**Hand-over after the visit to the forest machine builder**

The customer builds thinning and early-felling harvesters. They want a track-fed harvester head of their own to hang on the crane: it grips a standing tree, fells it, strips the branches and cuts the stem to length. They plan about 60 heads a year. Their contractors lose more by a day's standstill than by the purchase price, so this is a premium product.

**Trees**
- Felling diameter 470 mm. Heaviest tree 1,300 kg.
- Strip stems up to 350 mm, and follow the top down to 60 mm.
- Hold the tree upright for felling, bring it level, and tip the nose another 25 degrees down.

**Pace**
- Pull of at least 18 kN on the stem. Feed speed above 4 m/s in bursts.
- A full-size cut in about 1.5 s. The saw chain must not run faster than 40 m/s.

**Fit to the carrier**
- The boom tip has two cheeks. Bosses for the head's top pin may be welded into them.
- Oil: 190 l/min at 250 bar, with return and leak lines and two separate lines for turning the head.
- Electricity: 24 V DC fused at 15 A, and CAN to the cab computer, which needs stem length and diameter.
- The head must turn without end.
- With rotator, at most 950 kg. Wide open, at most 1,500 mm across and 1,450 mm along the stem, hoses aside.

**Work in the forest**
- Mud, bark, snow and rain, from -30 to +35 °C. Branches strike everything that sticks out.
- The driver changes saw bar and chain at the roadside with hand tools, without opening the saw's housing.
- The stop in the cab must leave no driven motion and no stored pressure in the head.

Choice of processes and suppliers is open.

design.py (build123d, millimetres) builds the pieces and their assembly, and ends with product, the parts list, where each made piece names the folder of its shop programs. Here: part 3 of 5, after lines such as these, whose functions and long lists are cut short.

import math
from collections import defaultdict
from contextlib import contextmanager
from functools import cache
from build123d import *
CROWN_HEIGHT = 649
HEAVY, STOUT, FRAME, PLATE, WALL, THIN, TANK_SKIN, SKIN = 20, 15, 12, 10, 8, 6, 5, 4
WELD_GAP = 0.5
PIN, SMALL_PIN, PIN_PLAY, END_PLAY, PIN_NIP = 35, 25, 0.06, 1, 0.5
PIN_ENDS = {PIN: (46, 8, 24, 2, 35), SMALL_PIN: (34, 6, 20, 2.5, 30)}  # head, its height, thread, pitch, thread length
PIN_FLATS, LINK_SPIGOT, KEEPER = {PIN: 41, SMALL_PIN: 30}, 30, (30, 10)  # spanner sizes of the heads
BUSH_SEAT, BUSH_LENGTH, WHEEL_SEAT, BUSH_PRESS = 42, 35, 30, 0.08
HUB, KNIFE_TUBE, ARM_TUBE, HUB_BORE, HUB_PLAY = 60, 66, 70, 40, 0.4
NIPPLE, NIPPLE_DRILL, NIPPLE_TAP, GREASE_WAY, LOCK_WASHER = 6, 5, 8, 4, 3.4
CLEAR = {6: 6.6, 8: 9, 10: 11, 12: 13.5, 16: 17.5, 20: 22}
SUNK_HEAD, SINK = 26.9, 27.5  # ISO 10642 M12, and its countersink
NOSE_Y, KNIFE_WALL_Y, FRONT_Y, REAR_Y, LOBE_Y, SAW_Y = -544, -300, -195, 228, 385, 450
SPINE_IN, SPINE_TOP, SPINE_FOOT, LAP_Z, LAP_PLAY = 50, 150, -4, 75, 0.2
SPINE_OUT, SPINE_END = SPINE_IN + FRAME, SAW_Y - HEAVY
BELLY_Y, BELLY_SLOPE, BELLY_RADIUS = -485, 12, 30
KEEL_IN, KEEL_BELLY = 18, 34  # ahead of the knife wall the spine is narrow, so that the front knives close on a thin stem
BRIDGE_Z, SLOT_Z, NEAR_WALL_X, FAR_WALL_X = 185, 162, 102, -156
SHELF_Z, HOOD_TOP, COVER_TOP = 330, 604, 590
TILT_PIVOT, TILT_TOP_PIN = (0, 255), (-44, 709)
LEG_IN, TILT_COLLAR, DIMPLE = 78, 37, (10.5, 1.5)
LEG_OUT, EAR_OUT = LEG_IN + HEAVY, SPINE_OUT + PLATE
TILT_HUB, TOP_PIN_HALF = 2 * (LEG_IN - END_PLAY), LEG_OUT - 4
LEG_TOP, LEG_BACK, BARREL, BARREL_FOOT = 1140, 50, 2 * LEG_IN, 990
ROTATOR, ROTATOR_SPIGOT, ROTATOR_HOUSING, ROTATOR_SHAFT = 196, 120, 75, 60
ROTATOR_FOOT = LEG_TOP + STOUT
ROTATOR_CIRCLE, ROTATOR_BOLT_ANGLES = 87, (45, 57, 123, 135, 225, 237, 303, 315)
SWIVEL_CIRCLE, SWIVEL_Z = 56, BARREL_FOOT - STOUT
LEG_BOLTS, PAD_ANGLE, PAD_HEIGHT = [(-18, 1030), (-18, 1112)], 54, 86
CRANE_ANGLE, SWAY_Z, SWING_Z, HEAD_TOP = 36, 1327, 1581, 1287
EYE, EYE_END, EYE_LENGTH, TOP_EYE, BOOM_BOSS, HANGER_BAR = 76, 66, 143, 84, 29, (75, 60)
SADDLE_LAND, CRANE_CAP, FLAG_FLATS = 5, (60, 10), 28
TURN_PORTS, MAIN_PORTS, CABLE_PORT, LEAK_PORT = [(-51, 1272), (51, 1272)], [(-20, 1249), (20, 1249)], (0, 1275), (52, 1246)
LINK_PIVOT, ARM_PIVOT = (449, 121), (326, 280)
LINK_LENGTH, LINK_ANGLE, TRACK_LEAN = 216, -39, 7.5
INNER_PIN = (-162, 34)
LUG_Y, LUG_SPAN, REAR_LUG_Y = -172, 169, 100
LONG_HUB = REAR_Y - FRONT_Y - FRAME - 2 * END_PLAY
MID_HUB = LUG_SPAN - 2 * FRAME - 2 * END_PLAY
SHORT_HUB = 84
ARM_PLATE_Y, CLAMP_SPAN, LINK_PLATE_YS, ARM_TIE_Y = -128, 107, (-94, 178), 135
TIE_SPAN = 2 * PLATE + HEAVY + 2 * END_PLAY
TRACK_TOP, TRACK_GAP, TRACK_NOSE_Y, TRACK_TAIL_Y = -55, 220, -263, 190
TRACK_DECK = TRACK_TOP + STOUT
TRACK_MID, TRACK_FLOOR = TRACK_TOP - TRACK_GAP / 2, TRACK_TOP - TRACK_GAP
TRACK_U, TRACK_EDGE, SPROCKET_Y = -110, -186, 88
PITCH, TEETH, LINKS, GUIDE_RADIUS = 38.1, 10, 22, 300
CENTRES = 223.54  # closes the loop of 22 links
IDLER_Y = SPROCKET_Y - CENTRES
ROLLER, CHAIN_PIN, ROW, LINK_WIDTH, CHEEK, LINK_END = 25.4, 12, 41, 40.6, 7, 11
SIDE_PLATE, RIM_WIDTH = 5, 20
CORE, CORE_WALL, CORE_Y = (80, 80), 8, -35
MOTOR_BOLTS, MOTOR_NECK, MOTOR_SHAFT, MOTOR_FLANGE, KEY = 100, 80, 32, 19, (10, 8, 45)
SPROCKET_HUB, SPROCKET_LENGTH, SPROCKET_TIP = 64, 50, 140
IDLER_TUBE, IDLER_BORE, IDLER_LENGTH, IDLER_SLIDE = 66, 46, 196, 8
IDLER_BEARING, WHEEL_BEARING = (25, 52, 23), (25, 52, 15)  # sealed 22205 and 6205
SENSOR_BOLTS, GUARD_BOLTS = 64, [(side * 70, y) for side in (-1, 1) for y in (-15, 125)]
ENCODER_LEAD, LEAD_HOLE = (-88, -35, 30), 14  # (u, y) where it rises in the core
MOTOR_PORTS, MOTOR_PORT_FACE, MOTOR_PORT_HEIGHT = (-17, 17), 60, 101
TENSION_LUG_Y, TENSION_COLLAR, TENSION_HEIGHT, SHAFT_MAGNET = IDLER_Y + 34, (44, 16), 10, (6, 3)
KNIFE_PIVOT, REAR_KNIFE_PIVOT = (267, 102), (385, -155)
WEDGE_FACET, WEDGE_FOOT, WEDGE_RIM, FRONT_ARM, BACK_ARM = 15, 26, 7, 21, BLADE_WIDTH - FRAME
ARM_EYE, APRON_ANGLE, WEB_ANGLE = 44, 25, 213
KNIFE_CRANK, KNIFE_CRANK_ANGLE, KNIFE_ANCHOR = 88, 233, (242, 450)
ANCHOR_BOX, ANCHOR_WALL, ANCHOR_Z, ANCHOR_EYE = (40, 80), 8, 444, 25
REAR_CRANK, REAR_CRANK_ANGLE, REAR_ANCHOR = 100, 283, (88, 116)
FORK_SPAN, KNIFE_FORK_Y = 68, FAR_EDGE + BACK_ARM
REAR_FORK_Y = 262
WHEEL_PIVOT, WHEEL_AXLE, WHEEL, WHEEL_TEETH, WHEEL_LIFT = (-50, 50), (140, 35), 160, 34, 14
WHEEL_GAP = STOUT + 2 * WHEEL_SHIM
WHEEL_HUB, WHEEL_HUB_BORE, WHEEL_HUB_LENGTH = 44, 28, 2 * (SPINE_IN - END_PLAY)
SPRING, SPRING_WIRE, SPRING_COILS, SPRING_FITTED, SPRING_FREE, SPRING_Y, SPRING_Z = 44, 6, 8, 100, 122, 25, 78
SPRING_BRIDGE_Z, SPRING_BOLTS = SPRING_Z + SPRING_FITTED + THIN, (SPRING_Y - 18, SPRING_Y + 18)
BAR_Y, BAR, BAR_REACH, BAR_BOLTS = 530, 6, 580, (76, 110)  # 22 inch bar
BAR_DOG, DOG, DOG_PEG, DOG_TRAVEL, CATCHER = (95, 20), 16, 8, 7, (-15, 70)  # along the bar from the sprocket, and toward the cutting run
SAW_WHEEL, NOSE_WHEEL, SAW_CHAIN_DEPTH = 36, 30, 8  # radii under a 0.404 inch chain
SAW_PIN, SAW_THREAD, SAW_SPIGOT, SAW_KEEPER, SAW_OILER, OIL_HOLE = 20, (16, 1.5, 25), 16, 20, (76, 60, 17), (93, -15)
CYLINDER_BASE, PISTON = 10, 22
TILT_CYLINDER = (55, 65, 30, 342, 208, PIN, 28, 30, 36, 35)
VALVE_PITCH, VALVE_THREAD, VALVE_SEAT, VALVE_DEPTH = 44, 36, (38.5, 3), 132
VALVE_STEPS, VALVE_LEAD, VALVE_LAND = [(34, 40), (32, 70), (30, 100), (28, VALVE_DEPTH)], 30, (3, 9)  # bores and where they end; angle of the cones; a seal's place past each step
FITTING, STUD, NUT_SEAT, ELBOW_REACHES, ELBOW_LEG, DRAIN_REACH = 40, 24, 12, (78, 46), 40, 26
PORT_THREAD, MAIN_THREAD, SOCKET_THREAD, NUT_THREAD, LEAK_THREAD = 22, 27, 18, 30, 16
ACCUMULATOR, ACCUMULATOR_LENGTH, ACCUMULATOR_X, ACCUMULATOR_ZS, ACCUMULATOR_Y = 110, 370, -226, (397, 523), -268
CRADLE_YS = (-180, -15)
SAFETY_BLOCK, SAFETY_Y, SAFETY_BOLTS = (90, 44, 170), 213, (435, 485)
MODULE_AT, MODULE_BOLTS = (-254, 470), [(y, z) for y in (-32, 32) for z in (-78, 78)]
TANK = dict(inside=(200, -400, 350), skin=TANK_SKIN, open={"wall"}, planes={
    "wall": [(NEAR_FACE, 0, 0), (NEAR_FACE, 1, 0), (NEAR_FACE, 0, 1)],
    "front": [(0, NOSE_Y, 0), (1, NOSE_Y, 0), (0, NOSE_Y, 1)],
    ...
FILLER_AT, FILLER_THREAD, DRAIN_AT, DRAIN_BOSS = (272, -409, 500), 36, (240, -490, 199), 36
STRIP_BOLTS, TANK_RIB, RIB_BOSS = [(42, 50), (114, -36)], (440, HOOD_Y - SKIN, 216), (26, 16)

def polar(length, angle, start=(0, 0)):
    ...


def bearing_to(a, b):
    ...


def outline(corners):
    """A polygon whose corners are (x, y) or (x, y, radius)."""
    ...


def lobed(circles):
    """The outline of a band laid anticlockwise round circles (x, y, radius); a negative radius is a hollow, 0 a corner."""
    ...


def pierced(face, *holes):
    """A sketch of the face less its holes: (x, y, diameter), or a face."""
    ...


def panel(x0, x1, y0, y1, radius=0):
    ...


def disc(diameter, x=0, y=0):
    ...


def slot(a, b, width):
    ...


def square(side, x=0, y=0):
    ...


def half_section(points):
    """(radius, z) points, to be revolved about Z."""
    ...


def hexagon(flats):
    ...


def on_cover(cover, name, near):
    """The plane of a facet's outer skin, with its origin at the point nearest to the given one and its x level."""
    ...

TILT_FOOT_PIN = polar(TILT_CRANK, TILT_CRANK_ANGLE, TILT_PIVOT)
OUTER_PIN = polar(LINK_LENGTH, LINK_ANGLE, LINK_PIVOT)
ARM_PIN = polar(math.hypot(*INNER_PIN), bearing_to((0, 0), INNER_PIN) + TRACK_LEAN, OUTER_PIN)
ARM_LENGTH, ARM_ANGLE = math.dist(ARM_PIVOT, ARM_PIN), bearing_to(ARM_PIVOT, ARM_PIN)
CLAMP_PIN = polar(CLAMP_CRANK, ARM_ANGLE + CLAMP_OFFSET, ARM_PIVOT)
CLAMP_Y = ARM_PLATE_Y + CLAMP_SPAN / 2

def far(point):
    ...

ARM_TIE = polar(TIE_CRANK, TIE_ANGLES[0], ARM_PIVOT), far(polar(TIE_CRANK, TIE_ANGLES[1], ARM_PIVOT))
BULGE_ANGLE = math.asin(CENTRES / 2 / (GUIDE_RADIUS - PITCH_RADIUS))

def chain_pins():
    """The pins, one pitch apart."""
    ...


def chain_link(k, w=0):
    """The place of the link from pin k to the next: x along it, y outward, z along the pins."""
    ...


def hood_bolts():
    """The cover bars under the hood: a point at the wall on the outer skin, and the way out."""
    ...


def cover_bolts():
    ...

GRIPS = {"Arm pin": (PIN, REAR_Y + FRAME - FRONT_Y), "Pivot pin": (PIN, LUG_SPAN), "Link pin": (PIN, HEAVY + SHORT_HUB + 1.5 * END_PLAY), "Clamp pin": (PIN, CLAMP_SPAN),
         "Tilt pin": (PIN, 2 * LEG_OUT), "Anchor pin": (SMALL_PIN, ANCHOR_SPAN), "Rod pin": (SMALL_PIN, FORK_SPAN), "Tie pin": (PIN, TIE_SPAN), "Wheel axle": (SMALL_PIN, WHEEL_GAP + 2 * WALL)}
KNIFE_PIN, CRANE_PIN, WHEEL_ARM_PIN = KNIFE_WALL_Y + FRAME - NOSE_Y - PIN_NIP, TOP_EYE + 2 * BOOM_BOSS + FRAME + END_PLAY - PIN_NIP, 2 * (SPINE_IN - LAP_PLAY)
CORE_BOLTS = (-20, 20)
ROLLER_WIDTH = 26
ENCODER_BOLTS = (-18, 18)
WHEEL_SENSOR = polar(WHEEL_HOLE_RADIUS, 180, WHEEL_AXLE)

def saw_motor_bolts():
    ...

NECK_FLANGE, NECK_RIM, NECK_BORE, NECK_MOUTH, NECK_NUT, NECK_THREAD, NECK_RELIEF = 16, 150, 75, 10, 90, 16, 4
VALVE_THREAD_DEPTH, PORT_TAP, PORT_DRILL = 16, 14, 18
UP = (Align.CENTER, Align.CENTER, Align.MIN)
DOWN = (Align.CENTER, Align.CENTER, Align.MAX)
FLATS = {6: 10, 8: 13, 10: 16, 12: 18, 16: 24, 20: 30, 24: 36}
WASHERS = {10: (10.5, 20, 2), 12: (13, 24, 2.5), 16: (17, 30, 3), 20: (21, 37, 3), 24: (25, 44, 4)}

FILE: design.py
def stepped(*steps, bore=0):
    """A round body from (diameter, from z, to z) steps that follow each other."""
    points = [p for d, a, b in steps for p in ((d / 2, a), (d / 2, b))]
    return half_section([(bore / 2, points[0][1]), *points, (bore / 2, points[-1][1])])


def make_hex_bolt(d, length):
    with BuildPart() as part:
        extrude(hexagon(FLATS[d]), {8: 5.3, 10: 6.4, 12: 7.5, 16: 10, 20: 12.5}[d])
        Cylinder(d / 2, length, align=DOWN)
    return part.part


def make_cap_screw(d, length):
    with BuildPart() as part:
        revolve(stepped((d, -length, 0), (FLATS[d], 0, d)))
        extrude(Plane.XY.offset(d) * hexagon(0.8 * d), -0.55 * d, mode=Mode.SUBTRACT)
    return part.part


def make_sunk_screw(length):
    r = SUNK_HEAD / 2
    with BuildPart() as part:
        revolve(half_section([(0, 0), (r, 0), (6, 6 - r), (6, -length), (0, -length)]))
        extrude(hexagon(8), -4.5, mode=Mode.SUBTRACT)
    return part.part


def make_set_screw():
    with BuildPart() as part:
        Cylinder(5, 12, align=DOWN)
        extrude(hexagon(5), -4.5, mode=Mode.SUBTRACT)
    return part.part


def make_jam_nut():
    with BuildPart() as part:
        extrude(pierced(hexagon(FLATS[10]), (0, 0, 10)), 5)
    return part.part


def make_gland():
    with BuildPart() as part:
        revolve(stepped((16, -8, 0), (15.2, 0, 7), (21.2, 7, 20), (17, 20, 25), bore=10))
        extrude(pierced(hexagon(19), (0, 0, 10)), 3.5)
    return part.part


def make_magnet():
    with BuildPart() as part:
        Cylinder(SHAFT_MAGNET[0] / 2, SHAFT_MAGNET[1], align=UP)
    return part.part


def make_locknut(d):
    steel, high = {16: (14.8, 19.6), 20: (18, 24), 24: (21.5, 28.7)}[d]
    with BuildPart() as part:
        extrude(hexagon(FLATS[d]), steel)
        Cylinder(0.47 * FLATS[d], high, align=UP)
        Hole(d / 2)
    return part.part


def make_washer(d):
    bore, outside, thick = WASHERS[d]
    with BuildPart() as part:
        revolve(stepped((outside, 0, thick), bore=bore))
    return part.part


def make_wide_washer(bore, outside, thick):
    with BuildPart() as part:
        revolve(stepped((outside, 0, thick), bore=bore))
    return part.part


def make_shaft_nut():
    """KM18, M90 x 2."""
    with BuildPart() as part:
        revolve(stepped((120, 0, NECK_THREAD), bore=NECK_NUT))
        with PolarLocations(60, 4):
            Box(8, 10, 2 * NECK_THREAD, mode=Mode.SUBTRACT)
    return part.part


def make_grease_nipple():
    with BuildPart() as part:
        revolve(stepped((NIPPLE, -5.5, 0), (4.5, 0, 8), (6.5, 8, 12)))
        extrude(hexagon(7), 3)
    return part.part


OIL_BARB = 12, 12  # the end of its barb along x, and its height


def make_oil_nipple():
    reach, high = OIL_BARB
    with BuildPart() as part:
        revolve(stepped((NIPPLE, -6, 0), (8, 0, high + 4)))
        extrude(hexagon(9), 4)
        extrude(Plane.YZ * disc(5.5, 0, high), reach)
        extrude(Plane.XY.offset(-6) * disc(3), high + 8, mode=Mode.SUBTRACT)
        extrude(Plane.YZ * disc(2.5, 0, high), reach, mode=Mode.SUBTRACT)
    return part.part


def make_filler_plug():
    with BuildPart() as part:
        revolve(stepped((FILLER_THREAD, -14, 0), (68, 0, 4)))
        extrude(hexagon(24), 14)
    return part.part


def make_fitting(thread, flats, length):
    """A straight stud with its hose's ferrule."""
    with BuildPart() as part:
        revolve(stepped((thread, -12, 0), (flats - 2, 0, length), bore=thread - 8))
        extrude(pierced(hexagon(flats), (0, 0, thread - 8)), 10)
    return part.part


def make_supply_connector():
    """A keyed socket with its plug and coupling ring."""
    with BuildPart() as part:
        revolve(stepped((SOCKET_THREAD, -12, 0), (19, 0, 14), (22, 14, 30), (16, 30, FITTING)))
        extrude(hexagon(22), 6)
    return part.part


def elbow(reach, outside, bore, foot):
    """The angle of an elbow on its foot; its hose leaves along x."""
    top = foot.bounding_box().max.Z
    with BuildPart() as part:
        add(foot)
        extrude(Plane.XY.offset(top) * disc(outside), reach + outside / 2 - top)
        extrude(Plane.YZ * disc(outside - 1, 0, reach), ELBOW_LEG)
        extrude(Plane.XY.offset(reach + bore / 2) * disc(bore), -reach - 2 * bore, mode=Mode.SUBTRACT)
        extrude(Plane.YZ * disc(bore - 1, 0, reach), ELBOW_LEG, mode=Mode.SUBTRACT)
    return part.part


def make_tank_elbow():
    """Adjustable, and screwed in while there is room to swing it round."""
    with BuildPart() as foot:
        Cylinder(PORT_THREAD / 2, 12, align=DOWN)
        extrude(hexagon(27), 10)
    return elbow(DRAIN_REACH, 25, PORT_THREAD - 8, foot.part)


def make_stud():
    """ISO 8434-1, 22L. It goes into the block by itself; the elbow is offered to it afterwards."""
    with BuildPart() as part:
        revolve(stepped((MAIN_THREAD, -12, 0), (NUT_THREAD, 0, STUD), bore=MAIN_THREAD - 8))
        extrude(pierced(hexagon(32), (0, 0, MAIN_THREAD - 8)), 10)
    return part.part


def make_swivel_elbow(reach):
    """From the block's face. Only its nut turns as it is fitted; that is drawn as one with it"""
    with BuildPart() as nut:
        extrude(Plane.XY.offset(STUD - NUT_SEAT) * hexagon(36), NUT_SEAT + 6)
        Cylinder(NUT_THREAD / 2, STUD, align=UP, mode=Mode.SUBTRACT)
    return elbow(reach, 26, MAIN_THREAD - 8, nut.part)


def make_gallery_plug():
    with BuildPart() as part:
        revolve(stepped((MAIN_THREAD, -12, 0), (32, 0, 4)))
        extrude(Plane.XY.offset(4) * hexagon(12), -8, mode=Mode.SUBTRACT)
    return part.part


def make_test_coupling():
    with BuildPart() as part:
        revolve(stepped((MAIN_THREAD, -12, 0), (12, 0, 10), (19, 10, 24)))
        extrude(hexagon(32), 8)
    return part.part


def make_key(wide=KEY[0]):
    _, high, long = KEY
    with BuildPart() as part:
        extrude(Plane.YZ.offset(MOTOR_SHAFT / 2 - 5) * slot((0, (wide - long) / 2), (0, (long - wide) / 2), wide), high)
    return part.part


def make_bearing_inner(bearing):
    with BuildPart() as part:
        revolve(stepped((33.6, 0, bearing[2]), bore=bearing[0]))
    return part.part


def make_bearing_outer(bearing):
    with BuildPart() as part:
        revolve(stepped((bearing[1], 0, bearing[2]), bore=33.8))
    return part.part


def chamber(cylinder):
    """Where the bore begins and ends, and where the gland ends, from the barrel's eye."""
    start = cylinder[8] + CYLINDER_BASE
    end = start + cylinder[4] + PISTON
    return start, end, end + cylinder[9]


def cylinder_ports(cylinder):
    """(x, z) of the two ports near the barrel's eye; a pipe leads from the second to the rod's side."""
    return [(cylinder[1] / 2 + 8, cylinder[8] + z) for z in (14, 42)]


def make_cylinder_barrel(cylinder):
    bore, outside, rod, closed, stroke, pin, eye, wide, neck, gland = cylinder
    start, end, mouth = chamber(cylinder)
    with BuildPart() as part:
        revolve(half_section([(0, neck), (outside / 2 - 3, neck), (outside / 2, neck + 3), (outside / 2, mouth - 8), (outside / 2 - 8, mouth), (rod / 2 + 0.05, mouth),
                              (rod / 2 + 0.05, end), (bore / 2, end), (bore / 2, start), (0, start)]))
        Box(1.4 * eye, min(wide, bore) - 4, neck + 1, align=UP)
        extrude(Plane.XZ * disc(2 * eye), wide / 2, both=True)
        extrude(Plane.XZ * disc(pin), wide, both=True, mode=Mode.SUBTRACT)
        ports = cylinder_ports(cylinder)
        extrude([Plane.YZ.offset(bore / 2 + 1) * disc(20, 0, z) for _, z in ports], ports[0][0] - bore / 2 - 1)
        extrude(Plane.XY.offset(ports[1][1]) * disc(9, outside / 2 + 2, 0), end - ports[1][1])
    return part.part


def make_cylinder_rod(cylinder):
    bore, outside, rod, closed, stroke, pin, eye, wide, neck, gland = cylinder
    piston = chamber(cylinder)[0] - closed
    with BuildPart() as part:
        revolve(stepped((bore - 0.1, piston, piston + PISTON), (rod, piston + PISTON, 0)))
        extrude(Plane.XZ * disc(2 * eye), wide / 2, both=True)
        extrude(Plane.XZ * disc(pin), wide, both=True, mode=Mode.SUBTRACT)
    return part.part


SWIVEL_LENGTH = 113
HEAD_PORTS = [(*p, PORT_THREAD, 1.5) for p in TURN_PORTS] + [(*p, MAIN_THREAD, 2) for p in MAIN_PORTS] + [(*CABLE_PORT, SOCKET_THREAD, 1.5), (*LEAK_PORT, LEAK_THREAD, 1.5)]


def make_rotator_head():
    """The rotator's fixed half: lugs for the hanger, the hose ports, and the ported shaft that runs down into the swivel."""
    foot = ROTATOR_FOOT + ROTATOR_HOUSING
    with BuildPart() as part:
        revolve(stepped((ROTATOR_SHAFT, SWIVEL_Z - SWIVEL_LENGTH + 12, foot - 50), (130, foot - 50, foot - 20), (ROTATOR_SHAFT, foot - 20, foot + 1), (180, foot + 1, HEAD_TOP)))
        extrude(Plane.XY.offset(foot + 1) * panel(20, 92, -68, 68, 4), HEAD_TOP - foot - 1)
        lug = pierced(lobed([(-44, HEAD_TOP, 0), (44, HEAD_TOP, 0), (0, SWAY_Z, 36)]), (0, SWAY_Z, PIN))
        for x in (-LUG_SPAN / 2, LUG_SPAN / 2 - FRAME):
            extrude(Plane.YZ.offset(x) * lug, FRAME)
        extrude([Plane.YZ.offset(92) * disc(d, y, z) for y, z, d, _ in HEAD_PORTS], -PORT_TAP, mode=Mode.SUBTRACT)
        with Locations(Plane((*polar(88, -112), 1264), z_dir=(*polar(1, -112), 0))):
            Cylinder(12, 10, align=UP)
    return part.part


def make_rotator_housing():
    """The turning half, with the block of its two relief valves."""
    with BuildPart() as part:
        revolve(half_section([(30.05, -115), (ROTATOR_SPIGOT / 2, -115), (ROTATOR_SPIGOT / 2, 0), (ROTATOR / 2, 0), (ROTATOR / 2, ROTATOR_HOUSING, 5), (30.05, ROTATOR_HOUSING),
                              (30.05, ROTATOR_HOUSING - 19.95), (65.1, ROTATOR_HOUSING - 19.95), (65.1, ROTATOR_HOUSING - 50.05), (30.05, ROTATOR_HOUSING - 50.05)]))
        with Locations(Plane((*polar(ROTATOR / 2 - 2, -85), 30), z_dir=(*polar(1, -85), 0))):
            Cylinder(8, 8, align=UP)
        extrude(panel(-42, 42, 80, 125, 5), 40)
        extrude([Plane.YZ.offset(42) * disc(16, 110, z) for z in (10, 30)], 6)
        extrude([disc(10, *polar(ROTATOR_CIRCLE, a)) for a in ROTATOR_BOLT_ANGLES], 24, mode=Mode.SUBTRACT)
    return part.part


SWIVEL_PORTS, SWIVEL_LEAK, SWIVEL_FACE, SWIVEL_GLAND = [(-22, -104), (22, -104)], (0, -68), 52, (-22, -SWIVEL_LENGTH - 44)
SWIVEL_PLUGS = [(-90, -63, 19), (-90, -102, 13), (-35, -102, 13)]  # bearing, z, spanner size
SWIVEL_THREADS = [(*p, MAIN_THREAD, 2) for p in SWIVEL_PORTS] + [(*SWIVEL_LEAK, LEAK_THREAD, 1.5)]


def make_swivel():
    """Passes pressure, return, leak oil and the cable's rings from the rotator's shaft to the head."""
    with BuildPart() as part:
        revolve(stepped((92, -SWIVEL_LENGTH - 12, -20), (130, -20, 0)))
        extrude(Plane.XY.offset(-86) * panel(-42, 42, 0, SWIVEL_FACE, 3), -36)
        extrude(Plane.XZ * disc(26, *SWIVEL_LEAK), -SWIVEL_FACE)
        Cylinder(ROTATOR_SHAFT / 2 + 0.05, SWIVEL_LENGTH - 11, align=DOWN, mode=Mode.SUBTRACT)
        extrude([disc(CLEAR[8], *polar(SWIVEL_CIRCLE, 45 + 90 * k)) for k in range(4)], -20, mode=Mode.SUBTRACT)
        extrude([Plane.XZ.offset(-SWIVEL_FACE) * disc(d, x, z) for x, z, d, _ in SWIVEL_THREADS], PORT_TAP, mode=Mode.SUBTRACT)
        for angle, z, d in SWIVEL_PLUGS:
            extrude(Plane((*polar(44, angle), z), z_dir=(*polar(1, angle), 0)) * hexagon(d), 8)
        extrude([Plane.XY.offset(SWIVEL_GLAND[1]) * disc(20, side * SWIVEL_GLAND[0]) for side in (-1, 1)], 32)
    return part.part


NECK_END = TRACK_MID + SPROCKET_LENGTH / 2 + 6 - TRACK_DECK
MOTOR_HEIGHT = 132


def make_feed_motor():
    """From the face of its flange; its bearing neck reaches down into the chain loop."""
    with BuildPart() as part:
        revolve(stepped((MOTOR_NECK, NECK_END, 0), (100, 0, 62), (104, 62, 112), (96, 112, MOTOR_HEIGHT)))
        extrude(pierced(panel(-62, 62, -62, 62, 12), *[(*p, CLEAR[12]) for p in square(MOTOR_BOLTS)]), MOTOR_FLANGE)
        extrude(Plane.XY.offset(MOTOR_PORT_HEIGHT) * panel(20, MOTOR_PORT_FACE, -34, 34, 6), 22, both=True)
        with Locations((0, 0, NECK_END)):
            Cylinder(20.05, 80, align=UP, mode=Mode.SUBTRACT)
    return part.part


def make_feed_shaft():
    """From the sprocket's middle."""
    half = SPROCKET_LENGTH / 2
    with BuildPart() as part:
        revolve(stepped((20, -half - 30, 1 - half), (MOTOR_SHAFT - 0.02, 1 - half, half), (40, half, half + 85)))
        add(make_key(KEY[0] - 0.03), mode=Mode.SUBTRACT)
    return part.part


CHAIN_REACH = 2.5 * ROW + SIDE_PLATE + 0.5


def make_drive_chain():
    """The middle row: a roller chain whose pins are extended both ways to carry the other four."""
    plate = slot((-PITCH / 2, 0), (PITCH / 2, 0), 2 * LINK_END)
    with BuildPart() as part:
        with Locations(chain_pins()):
            Cylinder(CHAIN_PIN / 2 + 0.03, 2 * CHAIN_REACH)
            Cylinder(ROLLER / 2, RIM_WIDTH + 2)
        faces = [chain_link(k, w) * plate for k in range(LINKS) for w in ((-LINK_WIDTH / 2, LINK_WIDTH / 2 - 4) if k % 2 == 0 else (-16, 12))]
        extrude(faces, 4)
    return part.part


def make_length_encoder():
    """Reads the magnet on the end of the feed motor's shaft across 2 mm."""
    with BuildPart() as part:
        revolve(stepped((50, 0, 24), (28, 24, TRACK_GAP / 2 + PLATE - SPROCKET_LENGTH / 2 - 32 - SHAFT_MAGNET[1])))
        extrude([disc(6, 0, y) for y in ENCODER_BOLTS], 14, mode=Mode.SUBTRACT)
    return part.part


BENT_AXIS, SAW_MOTOR_PORTS, CASE_DRAIN = Pos(0, 0, 72) * Rot(0, 35, 0), (46, 76), (52, 0, 36)
SAW_SHAFT = BAR_Y + BAR / 2 - SAW_Y + NECK_FLANGE


def make_saw_motor():
    """Bent-axis piston motor, from the face of its flange. Its front bearing sits in the end of its nose, close behind the sprocket."""
    nose = 8 - SAW_SHAFT
    with BuildPart() as part:
        revolve(stepped((NECK_BORE - 0.05, nose, 0), (NECK_RIM, 0, 14), (88, 14, 72)))
        with Locations((0, 0, 72)):
            Sphere(43)
        with Locations(BENT_AXIS):
            Cylinder(40, 92, align=UP)
        extrude([BENT_AXIS * (Plane.XZ * disc(26, 0, z)) for z in SAW_MOTOR_PORTS], 48, both=True)
        extrude(Plane.YZ * disc(22, *CASE_DRAIN[1:]), CASE_DRAIN[0])
        extrude([disc(CLEAR[10], *p) for p in saw_motor_bolts()], 14, mode=Mode.SUBTRACT)
        with Locations((0, 0, nose)):
            Cylinder(15.05, -nose, align=UP, mode=Mode.SUBTRACT)
    return part.part


def make_saw_shaft():
    """From the sprocket's middle, with a flat that drives it and a thread for its nut."""
    with BuildPart() as part:
        revolve(stepped((30, 1 - SAW_SHAFT, -6), (20, -6, 5.5), (16, 5.5, 30)))
        extrude(panel(8.5, 12, -10, 10), 6, both=True, mode=Mode.SUBTRACT)
    return part.part


def make_saw_sprocket():
    with BuildPart() as part:
        extrude(disc(2 * SAW_WHEEL), 6, both=True)
        with BuildSketch():
            Circle(10.02)
            add(panel(8.52, 12, -10, 10), mode=Mode.SUBTRACT)
        extrude(amount=6, both=True, mode=Mode.SUBTRACT)
    return part.part

def saw_loop(out):
    return lobed([(0, 0, SAW_WHEEL + out), (BAR_REACH, 0, NOSE_WHEEL + out)])


def make_saw_bar():
    """Its slot is open to the tail, so that it comes off with the clamp only slackened."""
    with BuildPart() as part:
        with BuildSketch():
            add(saw_loop(-0.1))
            add(panel(-60, SAW_WHEEL + 14, -60, 60), mode=Mode.SUBTRACT)
            add([slot((0, 0), (BAR_BOLTS[1] + DOG_TRAVEL, 0), 12.5), disc(DOG_PEG + 0.2, *BAR_DOG)], mode=Mode.SUBTRACT)
            add(slot(*[(OIL_HOLE[0] + x, OIL_HOLE[1]) for x in (-DOG_TRAVEL, DOG_TRAVEL)], GREASE_WAY), mode=Mode.SUBTRACT)
        extrude(amount=BAR / 2, both=True)
        extrude(pierced(disc(2 * NOSE_WHEEL + 2, BAR_REACH, 0), (BAR_REACH, 0, 20)), 1.1, both=True, mode=Mode.SUBTRACT)
    return part.part


def make_nose_wheel():
    with BuildPart() as part:
        extrude(pierced(disc(2 * NOSE_WHEEL), (0, 0, 20.1)), 1, both=True)
    return part.part


def make_saw_chain():
    """With a cutter every fourth rivet. The sprocket pulls the cutting run (+y) toward itself."""
    slope = math.degrees(math.asin((SAW_WHEEL - NOSE_WHEEL) / BAR_REACH))
    cutter = outline([(0, -1), (16, -1), (13, 3.5), (0, 5)])
    with BuildPart() as part:
        extrude(pierced(saw_loop(SAW_CHAIN_DEPTH), saw_loop(0)), 3.5, both=True)
        for turn in (-slope, 180 + slope):
            start = polar(SAW_WHEEL + SAW_CHAIN_DEPTH, turn + 90) if turn < 90 else polar(NOSE_WHEEL + SAW_CHAIN_DEPTH, turn + 90, (BAR_REACH, 0))
            extrude([Pos(*polar(12 + 41 * k, turn, start)) * Rot(0, 0, turn) * cutter for k in range(13)], 4.4, both=True)
    return part.part


def make_proximity_sensor(nose=FRAME, thread=30, length=55):
    with BuildPart() as part:
        revolve(stepped((12, -nose, thread), (15, thread, length)))
        extrude(hexagon(17), 4)
    return part.part


SHORT_SENSOR = WALL, 10, 22


def make_cartridge_valve():
    """Four-port cartridge with its two coils and plug; oil passes round its waists. Its seals and inner ways aren't drawn"""
    waist, (first, last) = 20, VALVE_LAND
    nose, low = [], 2 - VALVE_DEPTH
    for (_, end), (bore, _) in reversed(list(zip(VALVE_STEPS, VALVE_STEPS[1:]))):
        nose += [(waist, low, -end - last), (bore - 0.06, -end - last, -end - first)]
        low = -end - first
    with BuildPart() as part:
        revolve(stepped(*nose, (waist, low, -14), (VALVE_THREAD, -14, 0), (42, 0, 3), (16, 3, 14), (37, 14, 54), (16, 54, 56), (37, 56, 96), (20, 96, 106)))
        extrude(hexagon(32), 12)
        with Locations((-26, 0, 55)):
            Box(22, 18, 58)
    return part.part


def make_accumulator():
    """The oil port is at its rear end; the gas valve points outward, where the charging kit reaches it."""
    with BuildPart() as part:
        revolve(half_section([(0, 0), (ACCUMULATOR / 2, 0, 8), (ACCUMULATOR / 2, ACCUMULATOR_LENGTH, 8), (15, ACCUMULATOR_LENGTH), (15, ACCUMULATOR_LENGTH + 24), (0, ACCUMULATOR_LENGTH + 24)]))
        extrude(Plane.YZ * disc(18, 0, 22), -ACCUMULATOR / 2 - 16)
    return part.part


def make_safety_block():
    """From the far wall's face. Its safety valve and its bleed cock let both accumulators off to the return, and its gauge shows what is left."""
    high, wide, long = SAFETY_BLOCK
    middle = sum(ACCUMULATOR_ZS) / 2
    with BuildPart() as part:
        extrude(pierced(panel(-wide / 2, wide / 2, -long / 2, long / 2, 3), *[(0, middle - z, CLEAR[8]) for z in SAFETY_BOLTS]), high)
        extrude(Plane.XY.offset(high) * Pos(0, middle - ACCUMULATOR_ZS[1]) * hexagon(27), 40)
        with Locations([Plane((wide / 2, middle - ACCUMULATOR_ZS[0], z), z_dir=(1, 0, 0)) for z in (24, 68)]):
            Cylinder(18, 20, align=UP)
    return part.part


def make_head_module():
    with BuildPart() as part:
        extrude(pierced(panel(-42, 42, -88, 88, 8), *[(*p, CLEAR[6]) for p in MODULE_BOLTS]), 6)
        extrude(panel(-40, 40, -68, 68, 10), 36)
        with Locations([(0, y, 36) for y in (-42, 0, 42)]):
            Box(46, 26, 22, align=UP)
    return part.part


def make_oil_pump():
    with BuildPart() as part:
        extrude(pierced(panel(-20, 20, -42, 42, 6), *[(0, y, CLEAR[8]) for y in (-32, 32)]), 8)
        Cylinder(19, 90, align=UP)
    return part.part


# ---------------------------------------------------------------- putting it together

HEAD = Pos(0, 0, CROWN_HEIGHT)
PLACES, BODIES, JOINS, STEPS = defaultdict(list), defaultdict(list), [], [[]]
X, Y, Z = Vector(1, 0, 0), Vector(0, 1, 0), Vector(0, 0, 1)


def at(origin, z=Z, x=None):
    return Plane(origin, x_dir=x, z_dir=z).location


def across(y, thickness, point=(0, 0), turn=0):
    """A plate that stands across the stem, with its front face at y."""
    return at((point[0], y + thickness, point[1]), -Y, (math.cos(math.radians(turn)), 0, math.sin(math.radians(turn))))


def along(x):
    return at((x, 0, 0), X, Y)


def axle(point, y, way=1, turn=0):
    """A round piece whose axis runs along the stem."""
    return at((point[0], y, point[1]), Y * way, (math.cos(math.radians(turn)), 0, math.sin(math.radians(turn))))


def sided(side, place, thickness=None):
    """The same place on the far side (-1): a plate is turned over, any other piece is symmetric in its own y."""
    if side > 0:
        return place
    plane, over = Plane(place), lambda v: Vector(-v.X, v.Y, v.Z)
    if thickness is None:
        return at(over(plane.origin), over(plane.z_dir), over(plane.x_dir))
    return at(over(plane.origin + plane.z_dir * thickness), -over(plane.z_dir), over(plane.x_dir))


def axis_of(place):
    return Plane(place).z_dir


def copy(piece, body, place, **joins):
    """Places one more copy of a piece on a body and joins it to others: weld=[...], press=[...]."""
    PLACES[piece].append(HEAD * place)
    name = f"{piece}-{len(PLACES[piece])}"
    BODIES[body].append(name)
    JOINS.extend([name, other, how] for how, others in joins.items() for other in others)
    return name


def step(names, way=None, travel=100, then=None, **more):
    """The pieces leave along way, and on by the move then, if there is one."""
    if then is not None:
        more["path"] = [list(way.normalized() * travel), list(then)]
    elif way is not None:
        more.update({"from": list(way), "travel": travel})
    STEPS[-1].append({"put": names, **more})


def put(piece, body, place, way=None, travel=100, then=None, **joins):
    name = copy(piece, body, place, **joins)
    step([name], way, travel, then)
    return name


@contextmanager
def group(name, way=None, travel=100, **more):
    """What is put inside is built aside, and then goes in as one."""
    STEPS.append([])
    yield
    steps = STEPS.pop()
    STEPS[-1].append({"group": name, "steps": steps})
    step(["@" + name], way, travel, **more)


def screws(piece, body, places, travel=60, then=None):
    for place in places:
        put(piece, body, place, axis_of(place), travel, then)


def pinned(piece, body, head, then=None, further=1):
    """A headed pin, pushed in from its head's side, with its washer and locknut."""
    diameter, grip = GRIPS[piece]
    thread, length = PIN_ENDS[diameter][2], PIN_ENDS[diameter][4]
    put(piece, body, head, axis_of(head), grip + length + 2)
    end = head * Pos(0, 0, -grip) * Rot(180, 0, 0)
    put(f"Washer M{thread}", body, end, axis_of(end), length + further, then)
    put(f"Locknut M{thread}", body, end * Pos(0, 0, WASHERS[thread][2]), axis_of(end), length - WASHERS[thread][2] + further, then)


def pinned_close(piece, body, head, way):
    """Where something stands close before the nut, the nut is offered from the side and the pin is screwed into it by its flats."""
    diameter, grip = GRIPS[piece]
    thread, length = PIN_ENDS[diameter][2], PIN_ENDS[diameter][4]
    end = head * Pos(0, 0, -grip) * Rot(180, 0, 0)
    put(f"Washer M{thread}", body, end, way, 120)
    put(f"Locknut M{thread}", body, end * Pos(0, 0, WASHERS[thread][2]), way, 120)
    put(piece, body, head, axis_of(head), grip + length + 2)


def greased(body, head):
    screws("Grease nipple", body, [head * Pos(0, 0, PIN_ENDS[PIN][1])], 8)


def keeper(body, head, plate):
    """The block beside a flat of a pin's head."""
    put("Pin keeper", body, head * Pos(PIN_FLATS[PIN] / 2 + WELD_GAP, 0, 0), axis_of(head), 20, weld=[plate])


def locked(piece, d, body, seats, travel=60):
    """Screws on wedge-locking washers."""
    screws(f"Lock washer M{d}", body, seats, 15)
    screws(piece, body, [seat * Pos(0, 0, LOCK_WASHER) for seat in seats], travel)


def capped(body, pin, length, cap="Pin cap", thickness=THIN, bolt="Bolt M20x40"):
    """The cap and keeper bolt at each end of a tapped pin."""
    for end in (pin * Rot(180, 0, 0), pin * Pos(0, 0, length)):
        screws(cap, body, [end], 15)
        locked(bolt, 20, body, [end * Pos(0, 0, thickness)], 42)


def bushed(hub_name, body, place, length, outside=HUB, bush="Bush"):
    """Two bushes and the grease nipple of a hub that is welded and painted."""
    for end in (place, place * Pos(0, 0, length) * Rot(180, 0, 0)):
        put(bush, body, end, -axis_of(end), BUSH_LENGTH + 5, press=[hub_name])
    screws("Grease nipple", body, [place * Pos(outside / 2, 0, length / 2) * Rot(0, 90, 0)], 15)


def cylinder(kind, name, base, tip, pin_axis, way, travel, then=None):
    """A hydraulic cylinder between two pins; its ports face along pin_axis x stroke."""
    stroke = (Vector(*tip) - Vector(*base)).normalized()
    ends = [copy(f"{kind} {half}", f"{name} {half}", at(point, stroke, pin_axis.cross(stroke))) for half, point in (("barrel", base), ("rod", tip))]
    step(ends, way, travel, then)
    CYLINDERS[name] = ends, Vector(*base), Vector(*tip), pin_axis.cross(stroke)


CYLINDERS = {}
SIDES = {1: "near", -1: "far"}
TILT_SLEEVE, FOOT_PIN, TILT_PIN = at((-TILT_HUB / 2, *TILT_PIVOT), X, Y), at((-EAR_OUT, *TILT_FOOT_PIN), -X, Y), at((-LEG_OUT, *TILT_PIVOT), -X, Y)


def weld_frame():
    body = "frame"
    belly = put("Belly", body, across(BELLY_Y, SPINE_END - BELLY_Y))
    sides = [put(piece, body, along(x), X * side, 40, weld=[belly]) for piece, side, x in (("Spine side", 1, SPINE_IN), ("Far spine side", -1, -SPINE_OUT))]
    doublers = [put("Ear doubler", body, along(x), X * side, 20, weld=[plate]) for plate, side, x in zip(sides, SIDES, (SPINE_OUT, -EAR_OUT))]
    tilt_hub = put("Tilt hub", body, TILT_SLEEVE, X, TILT_HUB + 5, weld=sides + doublers)
    keeper(body, FOOT_PIN, doublers[1])
    knife_wall = put("Knife wall", body, across(KNIFE_WALL_Y, FRAME), Z, 200, weld=[belly, *sides])
    keels = [put("Keel", body, along(x), X * side, 40, weld=[belly, knife_wall]) for side, x in ((1, KEEL_IN), (-1, -KEEL_IN - FRAME))]
    vee = put("Fixed knife", body, Pos(), -Y, 120, weld=keels)
    front = put("Front bulkhead", body, across(FRONT_Y, FRAME), Z, 200, weld=sides)
    rear = put("Rear bulkhead", body, across(REAR_Y, FRAME), Z, 450, weld=sides)
    put("Deck", body, Pos(0, REAR_Y + FRAME, SPINE_TOP - 2 * WALL), Z, 60, weld=sides)
    put("Tail plate", body, across(SPINE_END, HEAVY), Y, 40, weld=[belly, *sides])
    nose = put("Nose plate", body, across(NOSE_Y, FRAME), Z, 200, weld=[vee, *keels])
    put("Brow", body, Pos(), Z - Y, 100, weld=[vee, nose])
    put("Anchor boss", body, axle(far(REAR_ANCHOR), REAR_Y + FRAME), Y, 30, weld=[rear])
    put("Rear anchor lug", body, sided(-1, across(REAR_FORK_Y + FORK_SPAN - FRAME, FRAME, REAR_ANCHOR), FRAME), -X, 60, weld=sides[1:])
    lobe = put("Lobe plate", body, across(LOBE_Y, FRAME), -X, 60, weld=sides[1:])
    put("Lobe web", body, across(REAR_Y + FRAME, LOBE_Y - REAR_Y - FRAME), Z - X, 100, weld=[lobe, rear, sides[1]])
    near = put("Near wall", body, along(NEAR_WALL_X), Z, 200, weld=[knife_wall, front, rear, nose])
    far_wall = put("Far wall", body, along(FAR_WALL_X), Z, 300, weld=[knife_wall, front, rear, nose])
    box = put("Anchor box", body, across(KNIFE_FORK_Y, KNIFE_WALL_Y - KNIFE_FORK_Y, (FAR_WALL_X - ANCHOR_BOX[0] / 2, ANCHOR_Z)), -X, 100, weld=[far_wall, knife_wall])
    for y in (KNIFE_FORK_Y, KNIFE_FORK_Y + FORK_SPAN - FRAME):
        put("Anchor lug", body, sided(-1, across(y, FRAME, KNIFE_ANCHOR), FRAME), -X, 60, weld=[box])
    put("Wing", body, Pos(FAR_WALL_X, NOSE_Y + 2, 208) * Rot(30, 0, 0) * Pos(0, 0, TANK_SKIN) * Rot(0, 180, 0), Z, 60, weld=[far_wall, nose])
    put("Shelf", body, Pos(0, 0, SHELF_Z), X, 220, weld=[near, front, rear])
    for wall, side, bars in ((near, 1, hood_bolts()), (far_wall, -1, cover_bolts())):
        for k, (point, out) in enumerate(bars):
            put("Front cover bar" if (side, k) == (-1, 0) else "Cover bar", body, at(point, out, X * side) * Pos(0, 0, -SKIN - FRAME), X * side, 40, weld=[wall])
    for y in CRADLE_YS:
        put("Cradle", body, across(y, HEAVY, (ACCUMULATOR_X, 0)), -X, 80, weld=[far_wall])
    with group("tank", X, 350):
        back, inward = put("Tank back", body, Pos(), weld=[near, nose, knife_wall]), -axis_of(tank_drain())
        boss = put("Drain boss", body, tank_drain() * Pos(0, 0, -0.5), inward, 30, weld=[back])
        put("Pickup", body, at(tank_drain().position + inward * 16.5, inward, X), inward, 30, weld=[boss])
        top = put("Tank top", body, Pos(), Z - Y, 100, weld=[back, near])
        put("Filler neck", body, on_cover(TANK, "slope", FILLER_AT).location, on_cover(TANK, "slope", FILLER_AT).z_dir, 30, weld=[top])
        flank = put("Tank side", body, Pos(), X, 100, weld=[back, top])
        rib = put("Tank rib", body, across(TANK_RIB[1] - TANK_SKIN, TANK_SKIN), X, 40, weld=[flank])
        put("Rib boss", body, axle((TANK_RIB[0] - 10, TANK_RIB[2] + 10), TANK_RIB[1] - TANK_SKIN, -1), X - Z, 40, weld=[rib])
    bushed(tilt_hub, body, TILT_SLEEVE, TILT_HUB)


def fit_wheel():
    """The arm goes in upright, wheel first, and is turned down under the tilt hub."""
    body = "wheel arm"
    inner, outer = WHEEL_GAP / 2, WHEEL_GAP / 2 + WALL
    sleeve = at((-WHEEL_HUB_LENGTH / 2, *WHEEL_PIVOT), X, Z)
    with group(body, Z, 450, turn={"at": [0, WHEEL_AXLE[0], WHEEL_AXLE[1] + CROWN_HEIGHT], "axis": list(X), "angle": -88}):
        hub_name = put("Wheel hub", body, sleeve)
        arms = [put("Wheel arm", body, along(x), X * side, 60, weld=[hub_name]) for side, x in ((1, inner), (-1, -outer))]
        put("Spring seat", body, Pos(0, SPRING_Y, SPRING_Z), Z, 30, weld=arms)
        bushed(hub_name, body, sleeve, WHEEL_HUB_LENGTH, WHEEL_HUB, "Wheel bush")
        seat = at((-STOUT / 2, *WHEEL_AXLE), X)
        with group("wheel", Y, 170):
            wheel = put("Measuring wheel", "wheel", seat)
            step([copy("Wheel bearing inner", body, seat), copy("Wheel bearing outer", "wheel", seat, press=[wheel])], X, 30)
        step([copy("Shim", body, at((x, *WHEEL_AXLE), X)) for x in (-inner, STOUT / 2)], Y, 120)
        pinned("Wheel axle", body, at((outer, *WHEEL_AXLE), X))
        screws("Wheel sensor", body, [at((outer, *WHEEL_SENSOR), X)], 15)
        screws("Wheel arm pin", "frame", [at((-WHEEL_ARM_PIN / 2, *WHEEL_PIVOT), X)], WHEEL_ARM_PIN + 5)
    screws("Sunk screw M12x25", "frame", [at((side * (SPINE_OUT - (SINK - SUNK_HEAD) / 2), *WHEEL_PIVOT), X * side) for side in SIDES], 30)
    step([copy("Wheel spring", body, Pos(0, SPRING_Y, SPRING_Z))], path=[[0, 0, 14], [0, -100, 0], [0, 0, 320]])
    with group("spring bridge", path=[[0, 0, 16], [0, -100, 0], [0, 0, 300]]):
        bridge = put("Spring bridge", "frame", Pos(0, 0, SPRING_BRIDGE_Z))
        put("Spring seat", "frame", at((0, SPRING_Y, SPRING_Z + SPRING_FITTED), -Z), -Z, 30, weld=[bridge])
    screws("Bolt M10x30", "frame", [at((side * SPINE_OUT, y, SPRING_BRIDGE_Z + HEAVY / 2), X * side, Y) for side in SIDES for y in SPRING_BOLTS], 31)


CRANE = Rot(0, 0, CRANE_ANGLE)


def fit_rotator():
    step([copy("Rotator housing", "link", Pos(0, 0, ROTATOR_FOOT)), copy("Rotator head", "rotator", CRANE)], Z, 320)
    screws("Cap screw M10x35", "link", [at((*polar(ROTATOR_CIRCLE, a), LEG_TOP), -Z) for a in ROTATOR_BOLT_ANGLES], 40)
    step([copy("Swivel", "link", Pos(0, 0, SWIVEL_Z))], path=[[0, 0, 8 - SWIVEL_LENGTH], [0, -200, 0]])
    for x, y in (polar(SWIVEL_CIRCLE, 45 + 90 * k) for k in range(4)):
        screws("Cap screw M8x35", "link", [at((x, y, SWIVEL_Z - 20), -Z)], 40, Y * y * 4 - Z * 100)
    screws("Main fitting", "link", [at((x, SWIVEL_FACE, SWIVEL_Z + z), Y, Z) for x, z in SWIVEL_PORTS], 20)
    screws("Leak fitting", "link", [at((SWIVEL_LEAK[0], SWIVEL_FACE, SWIVEL_Z + SWIVEL_LEAK[1]), Y, X)], 20)
    for piece, ports in (("Main fitting", MAIN_PORTS), ("Hose fitting", TURN_PORTS), ("Leak fitting", [LEAK_PORT])):
        screws(piece, "rotator", [CRANE * at((92, y, z), X, Y) for y, z in ports], 20)
    screws("Supply connector", "rotator", [CRANE * at((92, *CABLE_PORT), X, Y)], 20)


def fit_tilt():
    body = "link"
    with group("tilt link", Z, 400):
        flange = put("Rotator flange", body, Pos(0, 0, LEG_TOP))
        barrel = put("Barrel", body, Pos(0, 0, BARREL_FOOT), -Z, 30, weld=[flange])
        put("Barrel floor", body, Pos(0, 0, SWIVEL_Z), -Z, 30, weld=[barrel])
        put("Barrel pad", body, Pos(0, 0, BARREL_FOOT + 30) * Rot(0, 0, -90), -Y, 30, weld=[barrel])
        legs = [put(piece, body, along(x), X * side, 30, weld=[flange, barrel]) for piece, side, x in (("Leg", 1, LEG_IN), ("Far leg", -1, -LEG_OUT))]
        put("Hose guard", body, Pos(), Y, 60, weld=legs)
        for side, leg in zip(SIDES, legs):
            put("Leg boss", body, at((side * LEG_IN, *TILT_TOP_PIN), -X * side), -X * side, 30, weld=[leg])
        keeper(body, TILT_PIN, legs[1])
        put("Cable guard", body, along(-LEG_OUT - THIN), -X, 20)
        screws("Bolt M12x25", body, [at((-LEG_OUT - THIN, *p), -X) for p in LEG_BOLTS], 30)
        fit_rotator()
    pinned("Tilt pin", body, TILT_PIN)
    eye_x = (TILT_COLLAR + END_PLAY + TILT_CYLINDER[7]) / 2
    for side, name in SIDES.items():
        cylinder("Tilt", name + " tilt", (side * eye_x, *TILT_FOOT_PIN), (side * eye_x, *TILT_TOP_PIN), -X, Z, 40, Y * 250)
    for piece, holder, point, place in (("Tilt foot pin", "frame", TILT_FOOT_PIN, FOOT_PIN), ("Tilt top pin", body, TILT_TOP_PIN, at((-TOP_PIN_HALF, *TILT_TOP_PIN), X, Y))):
        put("Pin collar", holder, at((-TILT_COLLAR / 2, *point), X, Y), Y, 120)
        put(piece, holder, place, -X, 2 * LEG_OUT + 5)
        screws("Set screw M10x12", holder, [at((0, point[0] + PIN / 2 - DIMPLE[1] + 12, point[1]), Y)], 20)


def fit_hanger():
    eyes = [("Hanger eye", CRANE * at((-EYE_LENGTH / 2, 0, SWAY_Z), X, Y), EYE_LENGTH), ("Hanger top eye", CRANE * at((0, -TOP_EYE / 2, SWING_Z), Y, -X), TOP_EYE)]
    with group("hanger", Z, 120):
        bar = put("Hanger bar", "hanger", CRANE * Pos(0, 0, SWAY_Z + EYE / 2))
        names = [put(piece, "hanger", eye, way, 30, weld=[bar]) for (piece, eye, _), way in zip(eyes, (-Z, Z))]
        put("Hanger tab", "hanger", CRANE * along(-HANGER_BAR[0] / 2 - PLATE) * Pos(0, SWAY_Z + EYE / 2 + 2), -Plane(CRANE).x_dir, 20, weld=[bar])
        for name, (_, eye, length) in zip(names, eyes):
            bushed(name, "hanger", eye, length, EYE)
    pinned("Pivot pin", "rotator", CRANE * at((-LUG_SPAN / 2, 0, SWAY_Z), -X))
    cheek = (TOP_EYE + END_PLAY) / 2
    front = -cheek - BOOM_BOSS - FRAME
    place = CRANE * axle((0, SWING_Z), front)
    with group("crane pin", -axis_of(place), 200):
        put("Crane pin", "crane", place * Pos(0, 0, PIN_NIP))
        put("Pin flag", "crane", CRANE * across(front, FRAME, (0, SWING_Z)), -axis_of(place), 30)
        put("Front boom boss", "crane", CRANE * axle((0, SWING_Z), -cheek, -1), axis_of(place), 150)
    put("Boom boss", "crane", CRANE * axle((0, SWING_Z), cheek), axis_of(place), 40)
    capped("crane", place, CRANE_PIN + PIN_NIP, "Crane cap", CRANE_CAP[1], "Bolt M20x30")


def tie_levers(piece, side, body, hub_name, pivot, ends, y):
    """A fork of two levers, slid on from the hub's nearer end."""
    centre, end = (pivot, ends[0]) if side > 0 else (far(pivot), ends[1])
    for front in sorted((y, y + TIE_SPAN - PLATE), key=abs):
        put(piece, body, across(front, PLATE, centre, bearing_to(centre, end)), Y if y > 0 else -Y, 120, weld=[hub_name])


def tie(piece, body, ends, y, way, travel):
    place = across(y + PLATE + END_PLAY, HEAVY, ends[0], bearing_to(*ends))
    with group(body, way, travel):
        rod = put(piece, body, place)
        for x in (0, math.dist(*ends)):
            put("Tie bush", body, place * Pos(x, 0, 0), -Y, 25, press=[rod])


def fit_arms():
    top_y, low_y = FRONT_Y + FRAME + END_PLAY, LUG_Y + FRAME + END_PLAY
    for side, name in SIDES.items():
        body = name + " arm"
        hubs = [("Arm hub", sided(side, axle(ARM_PIVOT, top_y, turn=-20)), LONG_HUB, ARM_TUBE), ("Mid hub", sided(side, axle(ARM_PIN, low_y, turn=-20)), MID_HUB, HUB)]
        with group(body, X * side, 250):
            names = [put(hubs[0][0], body, hubs[0][1])]
            plates = [put("Arm plate", body, sided(side, across(y, FRAME, ARM_PIVOT, ARM_ANGLE), FRAME), -Y, 200, weld=names) for y in (ARM_PLATE_Y + CLAMP_SPAN - FRAME, ARM_PLATE_Y)]
            names.append(put(hubs[1][0], body, hubs[1][1], -Y, 160, weld=plates))
            tie_levers("Tie lever", side, body, names[0], ARM_PIVOT, ARM_TIE, ARM_TIE_Y)
            for hub_name, (_, *sizes) in zip(names, hubs):
                bushed(hub_name, body, *sizes)
        pinned("Arm pin", "frame", sided(side, axle(ARM_PIVOT, REAR_Y + FRAME)))
    tie("Arm tie rod", "arm tie", ARM_TIE, ARM_TIE_Y, Vector(ARM_TIE[1][0] - ARM_TIE[0][0], 0, ARM_TIE[1][1] - ARM_TIE[0][1]).normalized(), 750)
    for (side, name), end in zip(SIDES.items(), ARM_TIE):
        pinned_close("Tie pin", name + " arm", axle(end, ARM_TIE_Y, -1), X if side > 0 else Z)
        greased(name + " arm", axle(end, ARM_TIE_Y, -1))
    cylinder("Clamp", "clamp", (CLAMP_PIN[0], CLAMP_Y, CLAMP_PIN[1]), (-CLAMP_PIN[0], CLAMP_Y, CLAMP_PIN[1]), Y, X, 900)
    for side, name in SIDES.items():
        pinned_close("Clamp pin", name + " arm", sided(side, axle(CLAMP_PIN, ARM_PLATE_Y + CLAMP_SPAN)), X * side + Z)
    for side, name in SIDES.items():
        body = name + " link"
        lows = low_y + MID_HUB - SHORT_HUB, REAR_LUG_Y + HEAVY + END_PLAY
        hubs = [("Long hub", sided(side, axle(LINK_PIVOT, top_y, turn=20)), LONG_HUB)] + [("Short hub", sided(side, axle(OUTER_PIN, y, turn=70)), SHORT_HUB) for y in lows]
        with group(body, X * side, 150):
            names = [put(hubs[0][0], body, hubs[0][1])]
            for y, way, (piece, place, _) in zip(LINK_PLATE_YS, (-Y, Y), hubs[1:]):
                plate = put("Link plate", body, sided(side, across(y, STOUT, LINK_PIVOT, LINK_ANGLE), STOUT), way, 120, weld=names[:1])
                names.append(put(piece, body, place, way, 100, weld=[plate]))
            web = Pos(LINK_PIVOT[0], LINK_PLATE_YS[0] + STOUT, LINK_PIVOT[1]) * Rot(0, -LINK_ANGLE, 0) * Pos(0, 0, -PLATE / 2)
            put("Link web", body, sided(side, web, PLATE), Y, 80, weld=names[:2])
            for hub_name, (_, place, length) in zip(names, hubs):
                bushed(hub_name, body, place, length)
        pinned("Arm pin", "frame", axle(LINK_PIVOT, REAR_Y + FRAME) if side > 0 else axle(far(LINK_PIVOT), FRONT_Y, -1))


TRACK = Pos(OUTER_PIN[0], 0, OUTER_PIN[1]) * Rot(0, -TRACK_LEAN, 0)
SPROCKET_TURN = 180 - math.degrees(BULGE_ANGLE)


def build_chain(side, on):
    """The five rows, with the sprocket and the idler laid into the loop."""
    name = SIDES[side]
    body, down = name + " track", -axis_of(on(Pos()))
    loop = Pos(TRACK_U, SPROCKET_Y, TRACK_MID)
    chain = put("Drive chain", body, on(loop, 0))
    for k in range(0, LINKS, 2):
        place = on(loop * chain_link(k), 0)
        put("Track shoe", body, place, Plane(place).y_dir, 30, weld=[chain])
    sprocket = on(loop * Rot(0, 0, SPROCKET_TURN), 0)
    step([copy("Sprocket", name + " sprocket", sprocket)], path=[[0, -CENTRES / 2, 0], list(down * 150)])
    for way in (1, -1):
        step([copy("Track link", body, on(loop * chain_link(k, way * ROW), 0)) for k in range(1, LINKS, 2)], down * -way, 100)
        for k in range(0, LINKS, 2):
            with group(f"{name} link {way} {k}", down * -way, 60):
                place = on(loop * chain_link(k, 2 * way * ROW), 0)
                put("Track link", body, place)
                step([copy("Track roller", body, place * Pos(x, 0, -ROLLER_WIDTH / 2)) for x in (-PITCH / 2, PITCH / 2)], -Plane(place).y_dir, 30)
        plates = [on(loop * chain_link(k, way * (2.5 * ROW + SIDE_PLATE / 2) - SIDE_PLATE / 2), SIDE_PLATE) for k in range(1, LINKS, 2)]
        step([copy("Track side plate", body, place, press=[chain]) for place in plates], down * -way, 15)
    idler = Pos(TRACK_U, IDLER_Y, TRACK_MID)
    with group(name + " idler", path=[list(Y * 60 - Plane(on(Pos())).x_dir * 8), list(down * 320)]):
        tube = put("Idler tube", name + " idler", on(idler * Pos(0, 0, -IDLER_LENGTH / 2)))
        for row, way in ((0, down), (2, -down), (-2, down)):
            put("Idler rim", name + " idler", on(idler * Pos(0, 0, row * ROW - RIM_WIDTH / 2)), way, 130, weld=[tube])
        shaft = put("Idler axle", body, on(idler), down, 320)
        for end in (idler, idler * Rot(180, 0, 0)):
            seat = on(end * Pos(0, 0, IDLER_LENGTH / 2 - IDLER_BEARING[2]))
            step([copy("Idler bearing inner", body, seat, press=[shaft]), copy("Idler bearing outer", name + " idler", seat, press=[tube])], axis_of(seat), 100)
            screws("Idler spacer", body, [on(end * Pos(0, 0, IDLER_LENGTH / 2))], 90)


def fit_track(side):
    name = SIDES[side]
    body = name + " track"
    on = lambda place, thickness=None: sided(side, TRACK * place, thickness)
    up, out, deck = axis_of(on(Pos())), Plane(on(Pos())).x_dir, TRACK_DECK
    under = TRACK_FLOOR - PLATE
    with group(body, -up, 150):
        top = put("Track top", body, on(Pos(0, 0, TRACK_TOP), STOUT))
        lugs = [put("Track lug", body, on(across(y, FRAME), FRAME), up, 40, weld=[top]) for y in (LUG_Y, LUG_Y + LUG_SPAN - FRAME)]
        put("Lug boss", body, on(axle((0, 0), LUG_Y + FRAME)), up, 60, weld=lugs[:1])
        put("Track rear lug", body, on(across(REAR_LUG_Y, HEAVY), HEAVY), up, 40, weld=[top])
        put("Tension lug", body, on(at((TRACK_U, TENSION_LUG_Y + STOUT, deck), -Y, X), STOUT), up, 40, weld=[top])
        core = put("Track core", body, on(Pos(TRACK_U, CORE_Y, TRACK_FLOOR + STOUT)) * Rot(0, 0, 90 - 90 * side), -up, 40, weld=[top])
        put("Core foot", body, on(Pos(TRACK_U, CORE_Y, TRACK_FLOOR)), -up, 40, weld=[core])
        for row in (2, 0, -2):
            put("Guide", body, on(Pos(TRACK_U, SPROCKET_Y, TRACK_MID + row * ROW - RIM_WIDTH / 2), RIM_WIDTH), -out, 40, weld=[core])
        put("Track nose", body, on(across(TRACK_NOSE_Y, PLATE), PLATE), -up, 40, weld=[top])
        put("Track tail", body, on(Pos(0, 0, TRACK_FLOOR), TRACK_GAP), -up, 40, weld=[top])
        screws("Cable gland", body, [on(Pos(*ENCODER_LEAD[:2], deck))], 20)
        with group(name + " chain", -up, 320):
            build_chain(side, on)
        shaft = on(Pos(TRACK_U, SPROCKET_Y, TRACK_MID) * Rot(0, 0, SPROCKET_TURN))
        with group(name + " motor", up, 220):
            step([copy("Feed motor", body, on(Pos(TRACK_U, SPROCKET_Y, deck))), motor_shaft := copy("Feed shaft", name + " sprocket", shaft)])
            put("Key", name + " sprocket", shaft, Plane(shaft).x_dir, 20, press=[motor_shaft])
        locked("Cap screw M12x35", 12, body, [on(Pos(*p, deck + MOTOR_FLANGE)) for p in square(MOTOR_BOLTS, TRACK_U, SPROCKET_Y)], 40)
        end = shaft * Pos(0, 0, -SPROCKET_LENGTH / 2) * Rot(180, 0, 0)
        screws("Washer M20", name + " sprocket", [end], 100)
        screws("Locknut M20", name + " sprocket", [end * Pos(0, 0, WASHERS[20][2])], 100)
        put("Shaft magnet", name + " sprocket", end * Pos(0, 0, 30), -up, 20, glue=[motor_shaft])
        with group(name + " floor", -up, 80):
            floor = put("Track floor", body, on(Pos(0, 0, under), PLATE))
            put("Tension lug", body, on(at((TRACK_U, TENSION_LUG_Y, under), Y, X), STOUT), -up, 40, weld=[floor])
        screws("Bolt M12x25", body, [on(at((TRACK_U + u, CORE_Y, under), -Z)) for u in CORE_BOLTS], 30)
        for way, w in ((1, deck), (-1, under)):
            seat = on(at((TRACK_U, IDLER_Y, w), Z * way))
            screws("Tension collar", body, [seat], 55)
            screws("Locknut M20", body, [seat * Pos(0, 0, TENSION_COLLAR[1])], 35)
            jack = lambda y: [on(at((TRACK_U, y, w + way * TENSION_HEIGHT), Y, X))]
            screws("Jam nut M10", body, jack(TENSION_LUG_Y + STOUT), 5, up * way * 120)
            screws("Bolt M10x45", body, jack(IDLER_Y + TENSION_COLLAR[0] / 2 + 45), 35, up * way * 120)
        lid = on(Pos(TRACK_U, SPROCKET_Y, under - THIN))
        with group(name + " encoder", -up, 80):
            put("Sensor lid", body, lid)
            put("Length encoder", body, lid * Pos(0, 0, THIN), up, 20)
            screws("Cap screw M6x16", body, [lid * at((0, y, 0), -Z) for y in ENCODER_BOLTS], 20)
        screws("Bolt M10x16", body, [lid * at((*p, 0), -Z) for p in square(SENSOR_BOLTS)], 20)
        if side < 0:
            put("Sensor guard", body, on(Pos(TRACK_U, 0, under)) * Rot(0, 0, 180) * Rot(0, 180, 0), -up, 60)
            screws("Bolt M10x16", body, [on(at((TRACK_U + u, y, under - THIN), -Z)) for u, y in GUARD_BOLTS], 20)
    pinned("Pivot pin", body, on(axle((0, 0), LUG_Y, -1)))
    pinned_close("Pivot pin", body, on(axle(INNER_PIN, LUG_Y, -1)), -out)
    pinned("Link pin", body, on(axle((0, 0), REAR_LUG_Y + GRIPS["Link pin"][1])))


def knife_cylinder(name, anchor, tip, y, way, travel):
    middle = y + FORK_SPAN / 2
    cylinder(name.capitalize(), name, (-anchor[0], middle, anchor[1]), (-tip[0], middle, tip[1]), Y, way, travel)


def weld_front_knife(side, edge, hub_name):
    name, body = SIDES[side].capitalize(), SIDES[side] + " knife"
    plate = lambda y, turn=0: sided(side, across(y, FRAME, KNIFE_PIVOT, turn), FRAME)
    own = across(0, 0, (side * KNIFE_PIVOT[0], KNIFE_PIVOT[1]))
    back = put(name + " knife back", body, plate(edge + BACK_ARM), Y, 130, weld=[hub_name])
    arm = put("Knife arm", body, plate(edge + FRONT_ARM), -Y, 200, weld=[hub_name])
    blade = put(name + " blade", body, own, -Z - X * side * 0.5, 80, weld=[back, arm])
    for piece, angle, rise in (("Knife web", WEB_ANGLE, -WALL), (name + " apron", APRON_ANGLE, 0)):
        rim = Pos(KNIFE_PIVOT[0], edge, KNIFE_PIVOT[1]) * Rot(0, 90 - angle, 0) * Pos(0, 0, ARM_EYE)
        place = rim * Pos(0, 0, WALL) * Rot(0, 180, 0) if rise else rim
        apron = put(piece, body, sided(side, place, WALL), -Y, 200, weld=[back, arm, blade])
    put(name + " knife slope", body, own, X * side + Z - Y, 80, weld=[back, blade, apron])
    if side < 0:
        put("Knife crank", body, plate(KNIFE_FORK_Y + FORK_SPAN - FRAME, KNIFE_CRANK_ANGLE), Y, 60, weld=[hub_name])
    else:
        screws("Apron strip", body, [rim * Pos(0, 0, WALL)], 20)
        screws("Bolt M10x16", body, [rim * Pos(*p, WALL + THIN) for p in STRIP_BOLTS], 20)
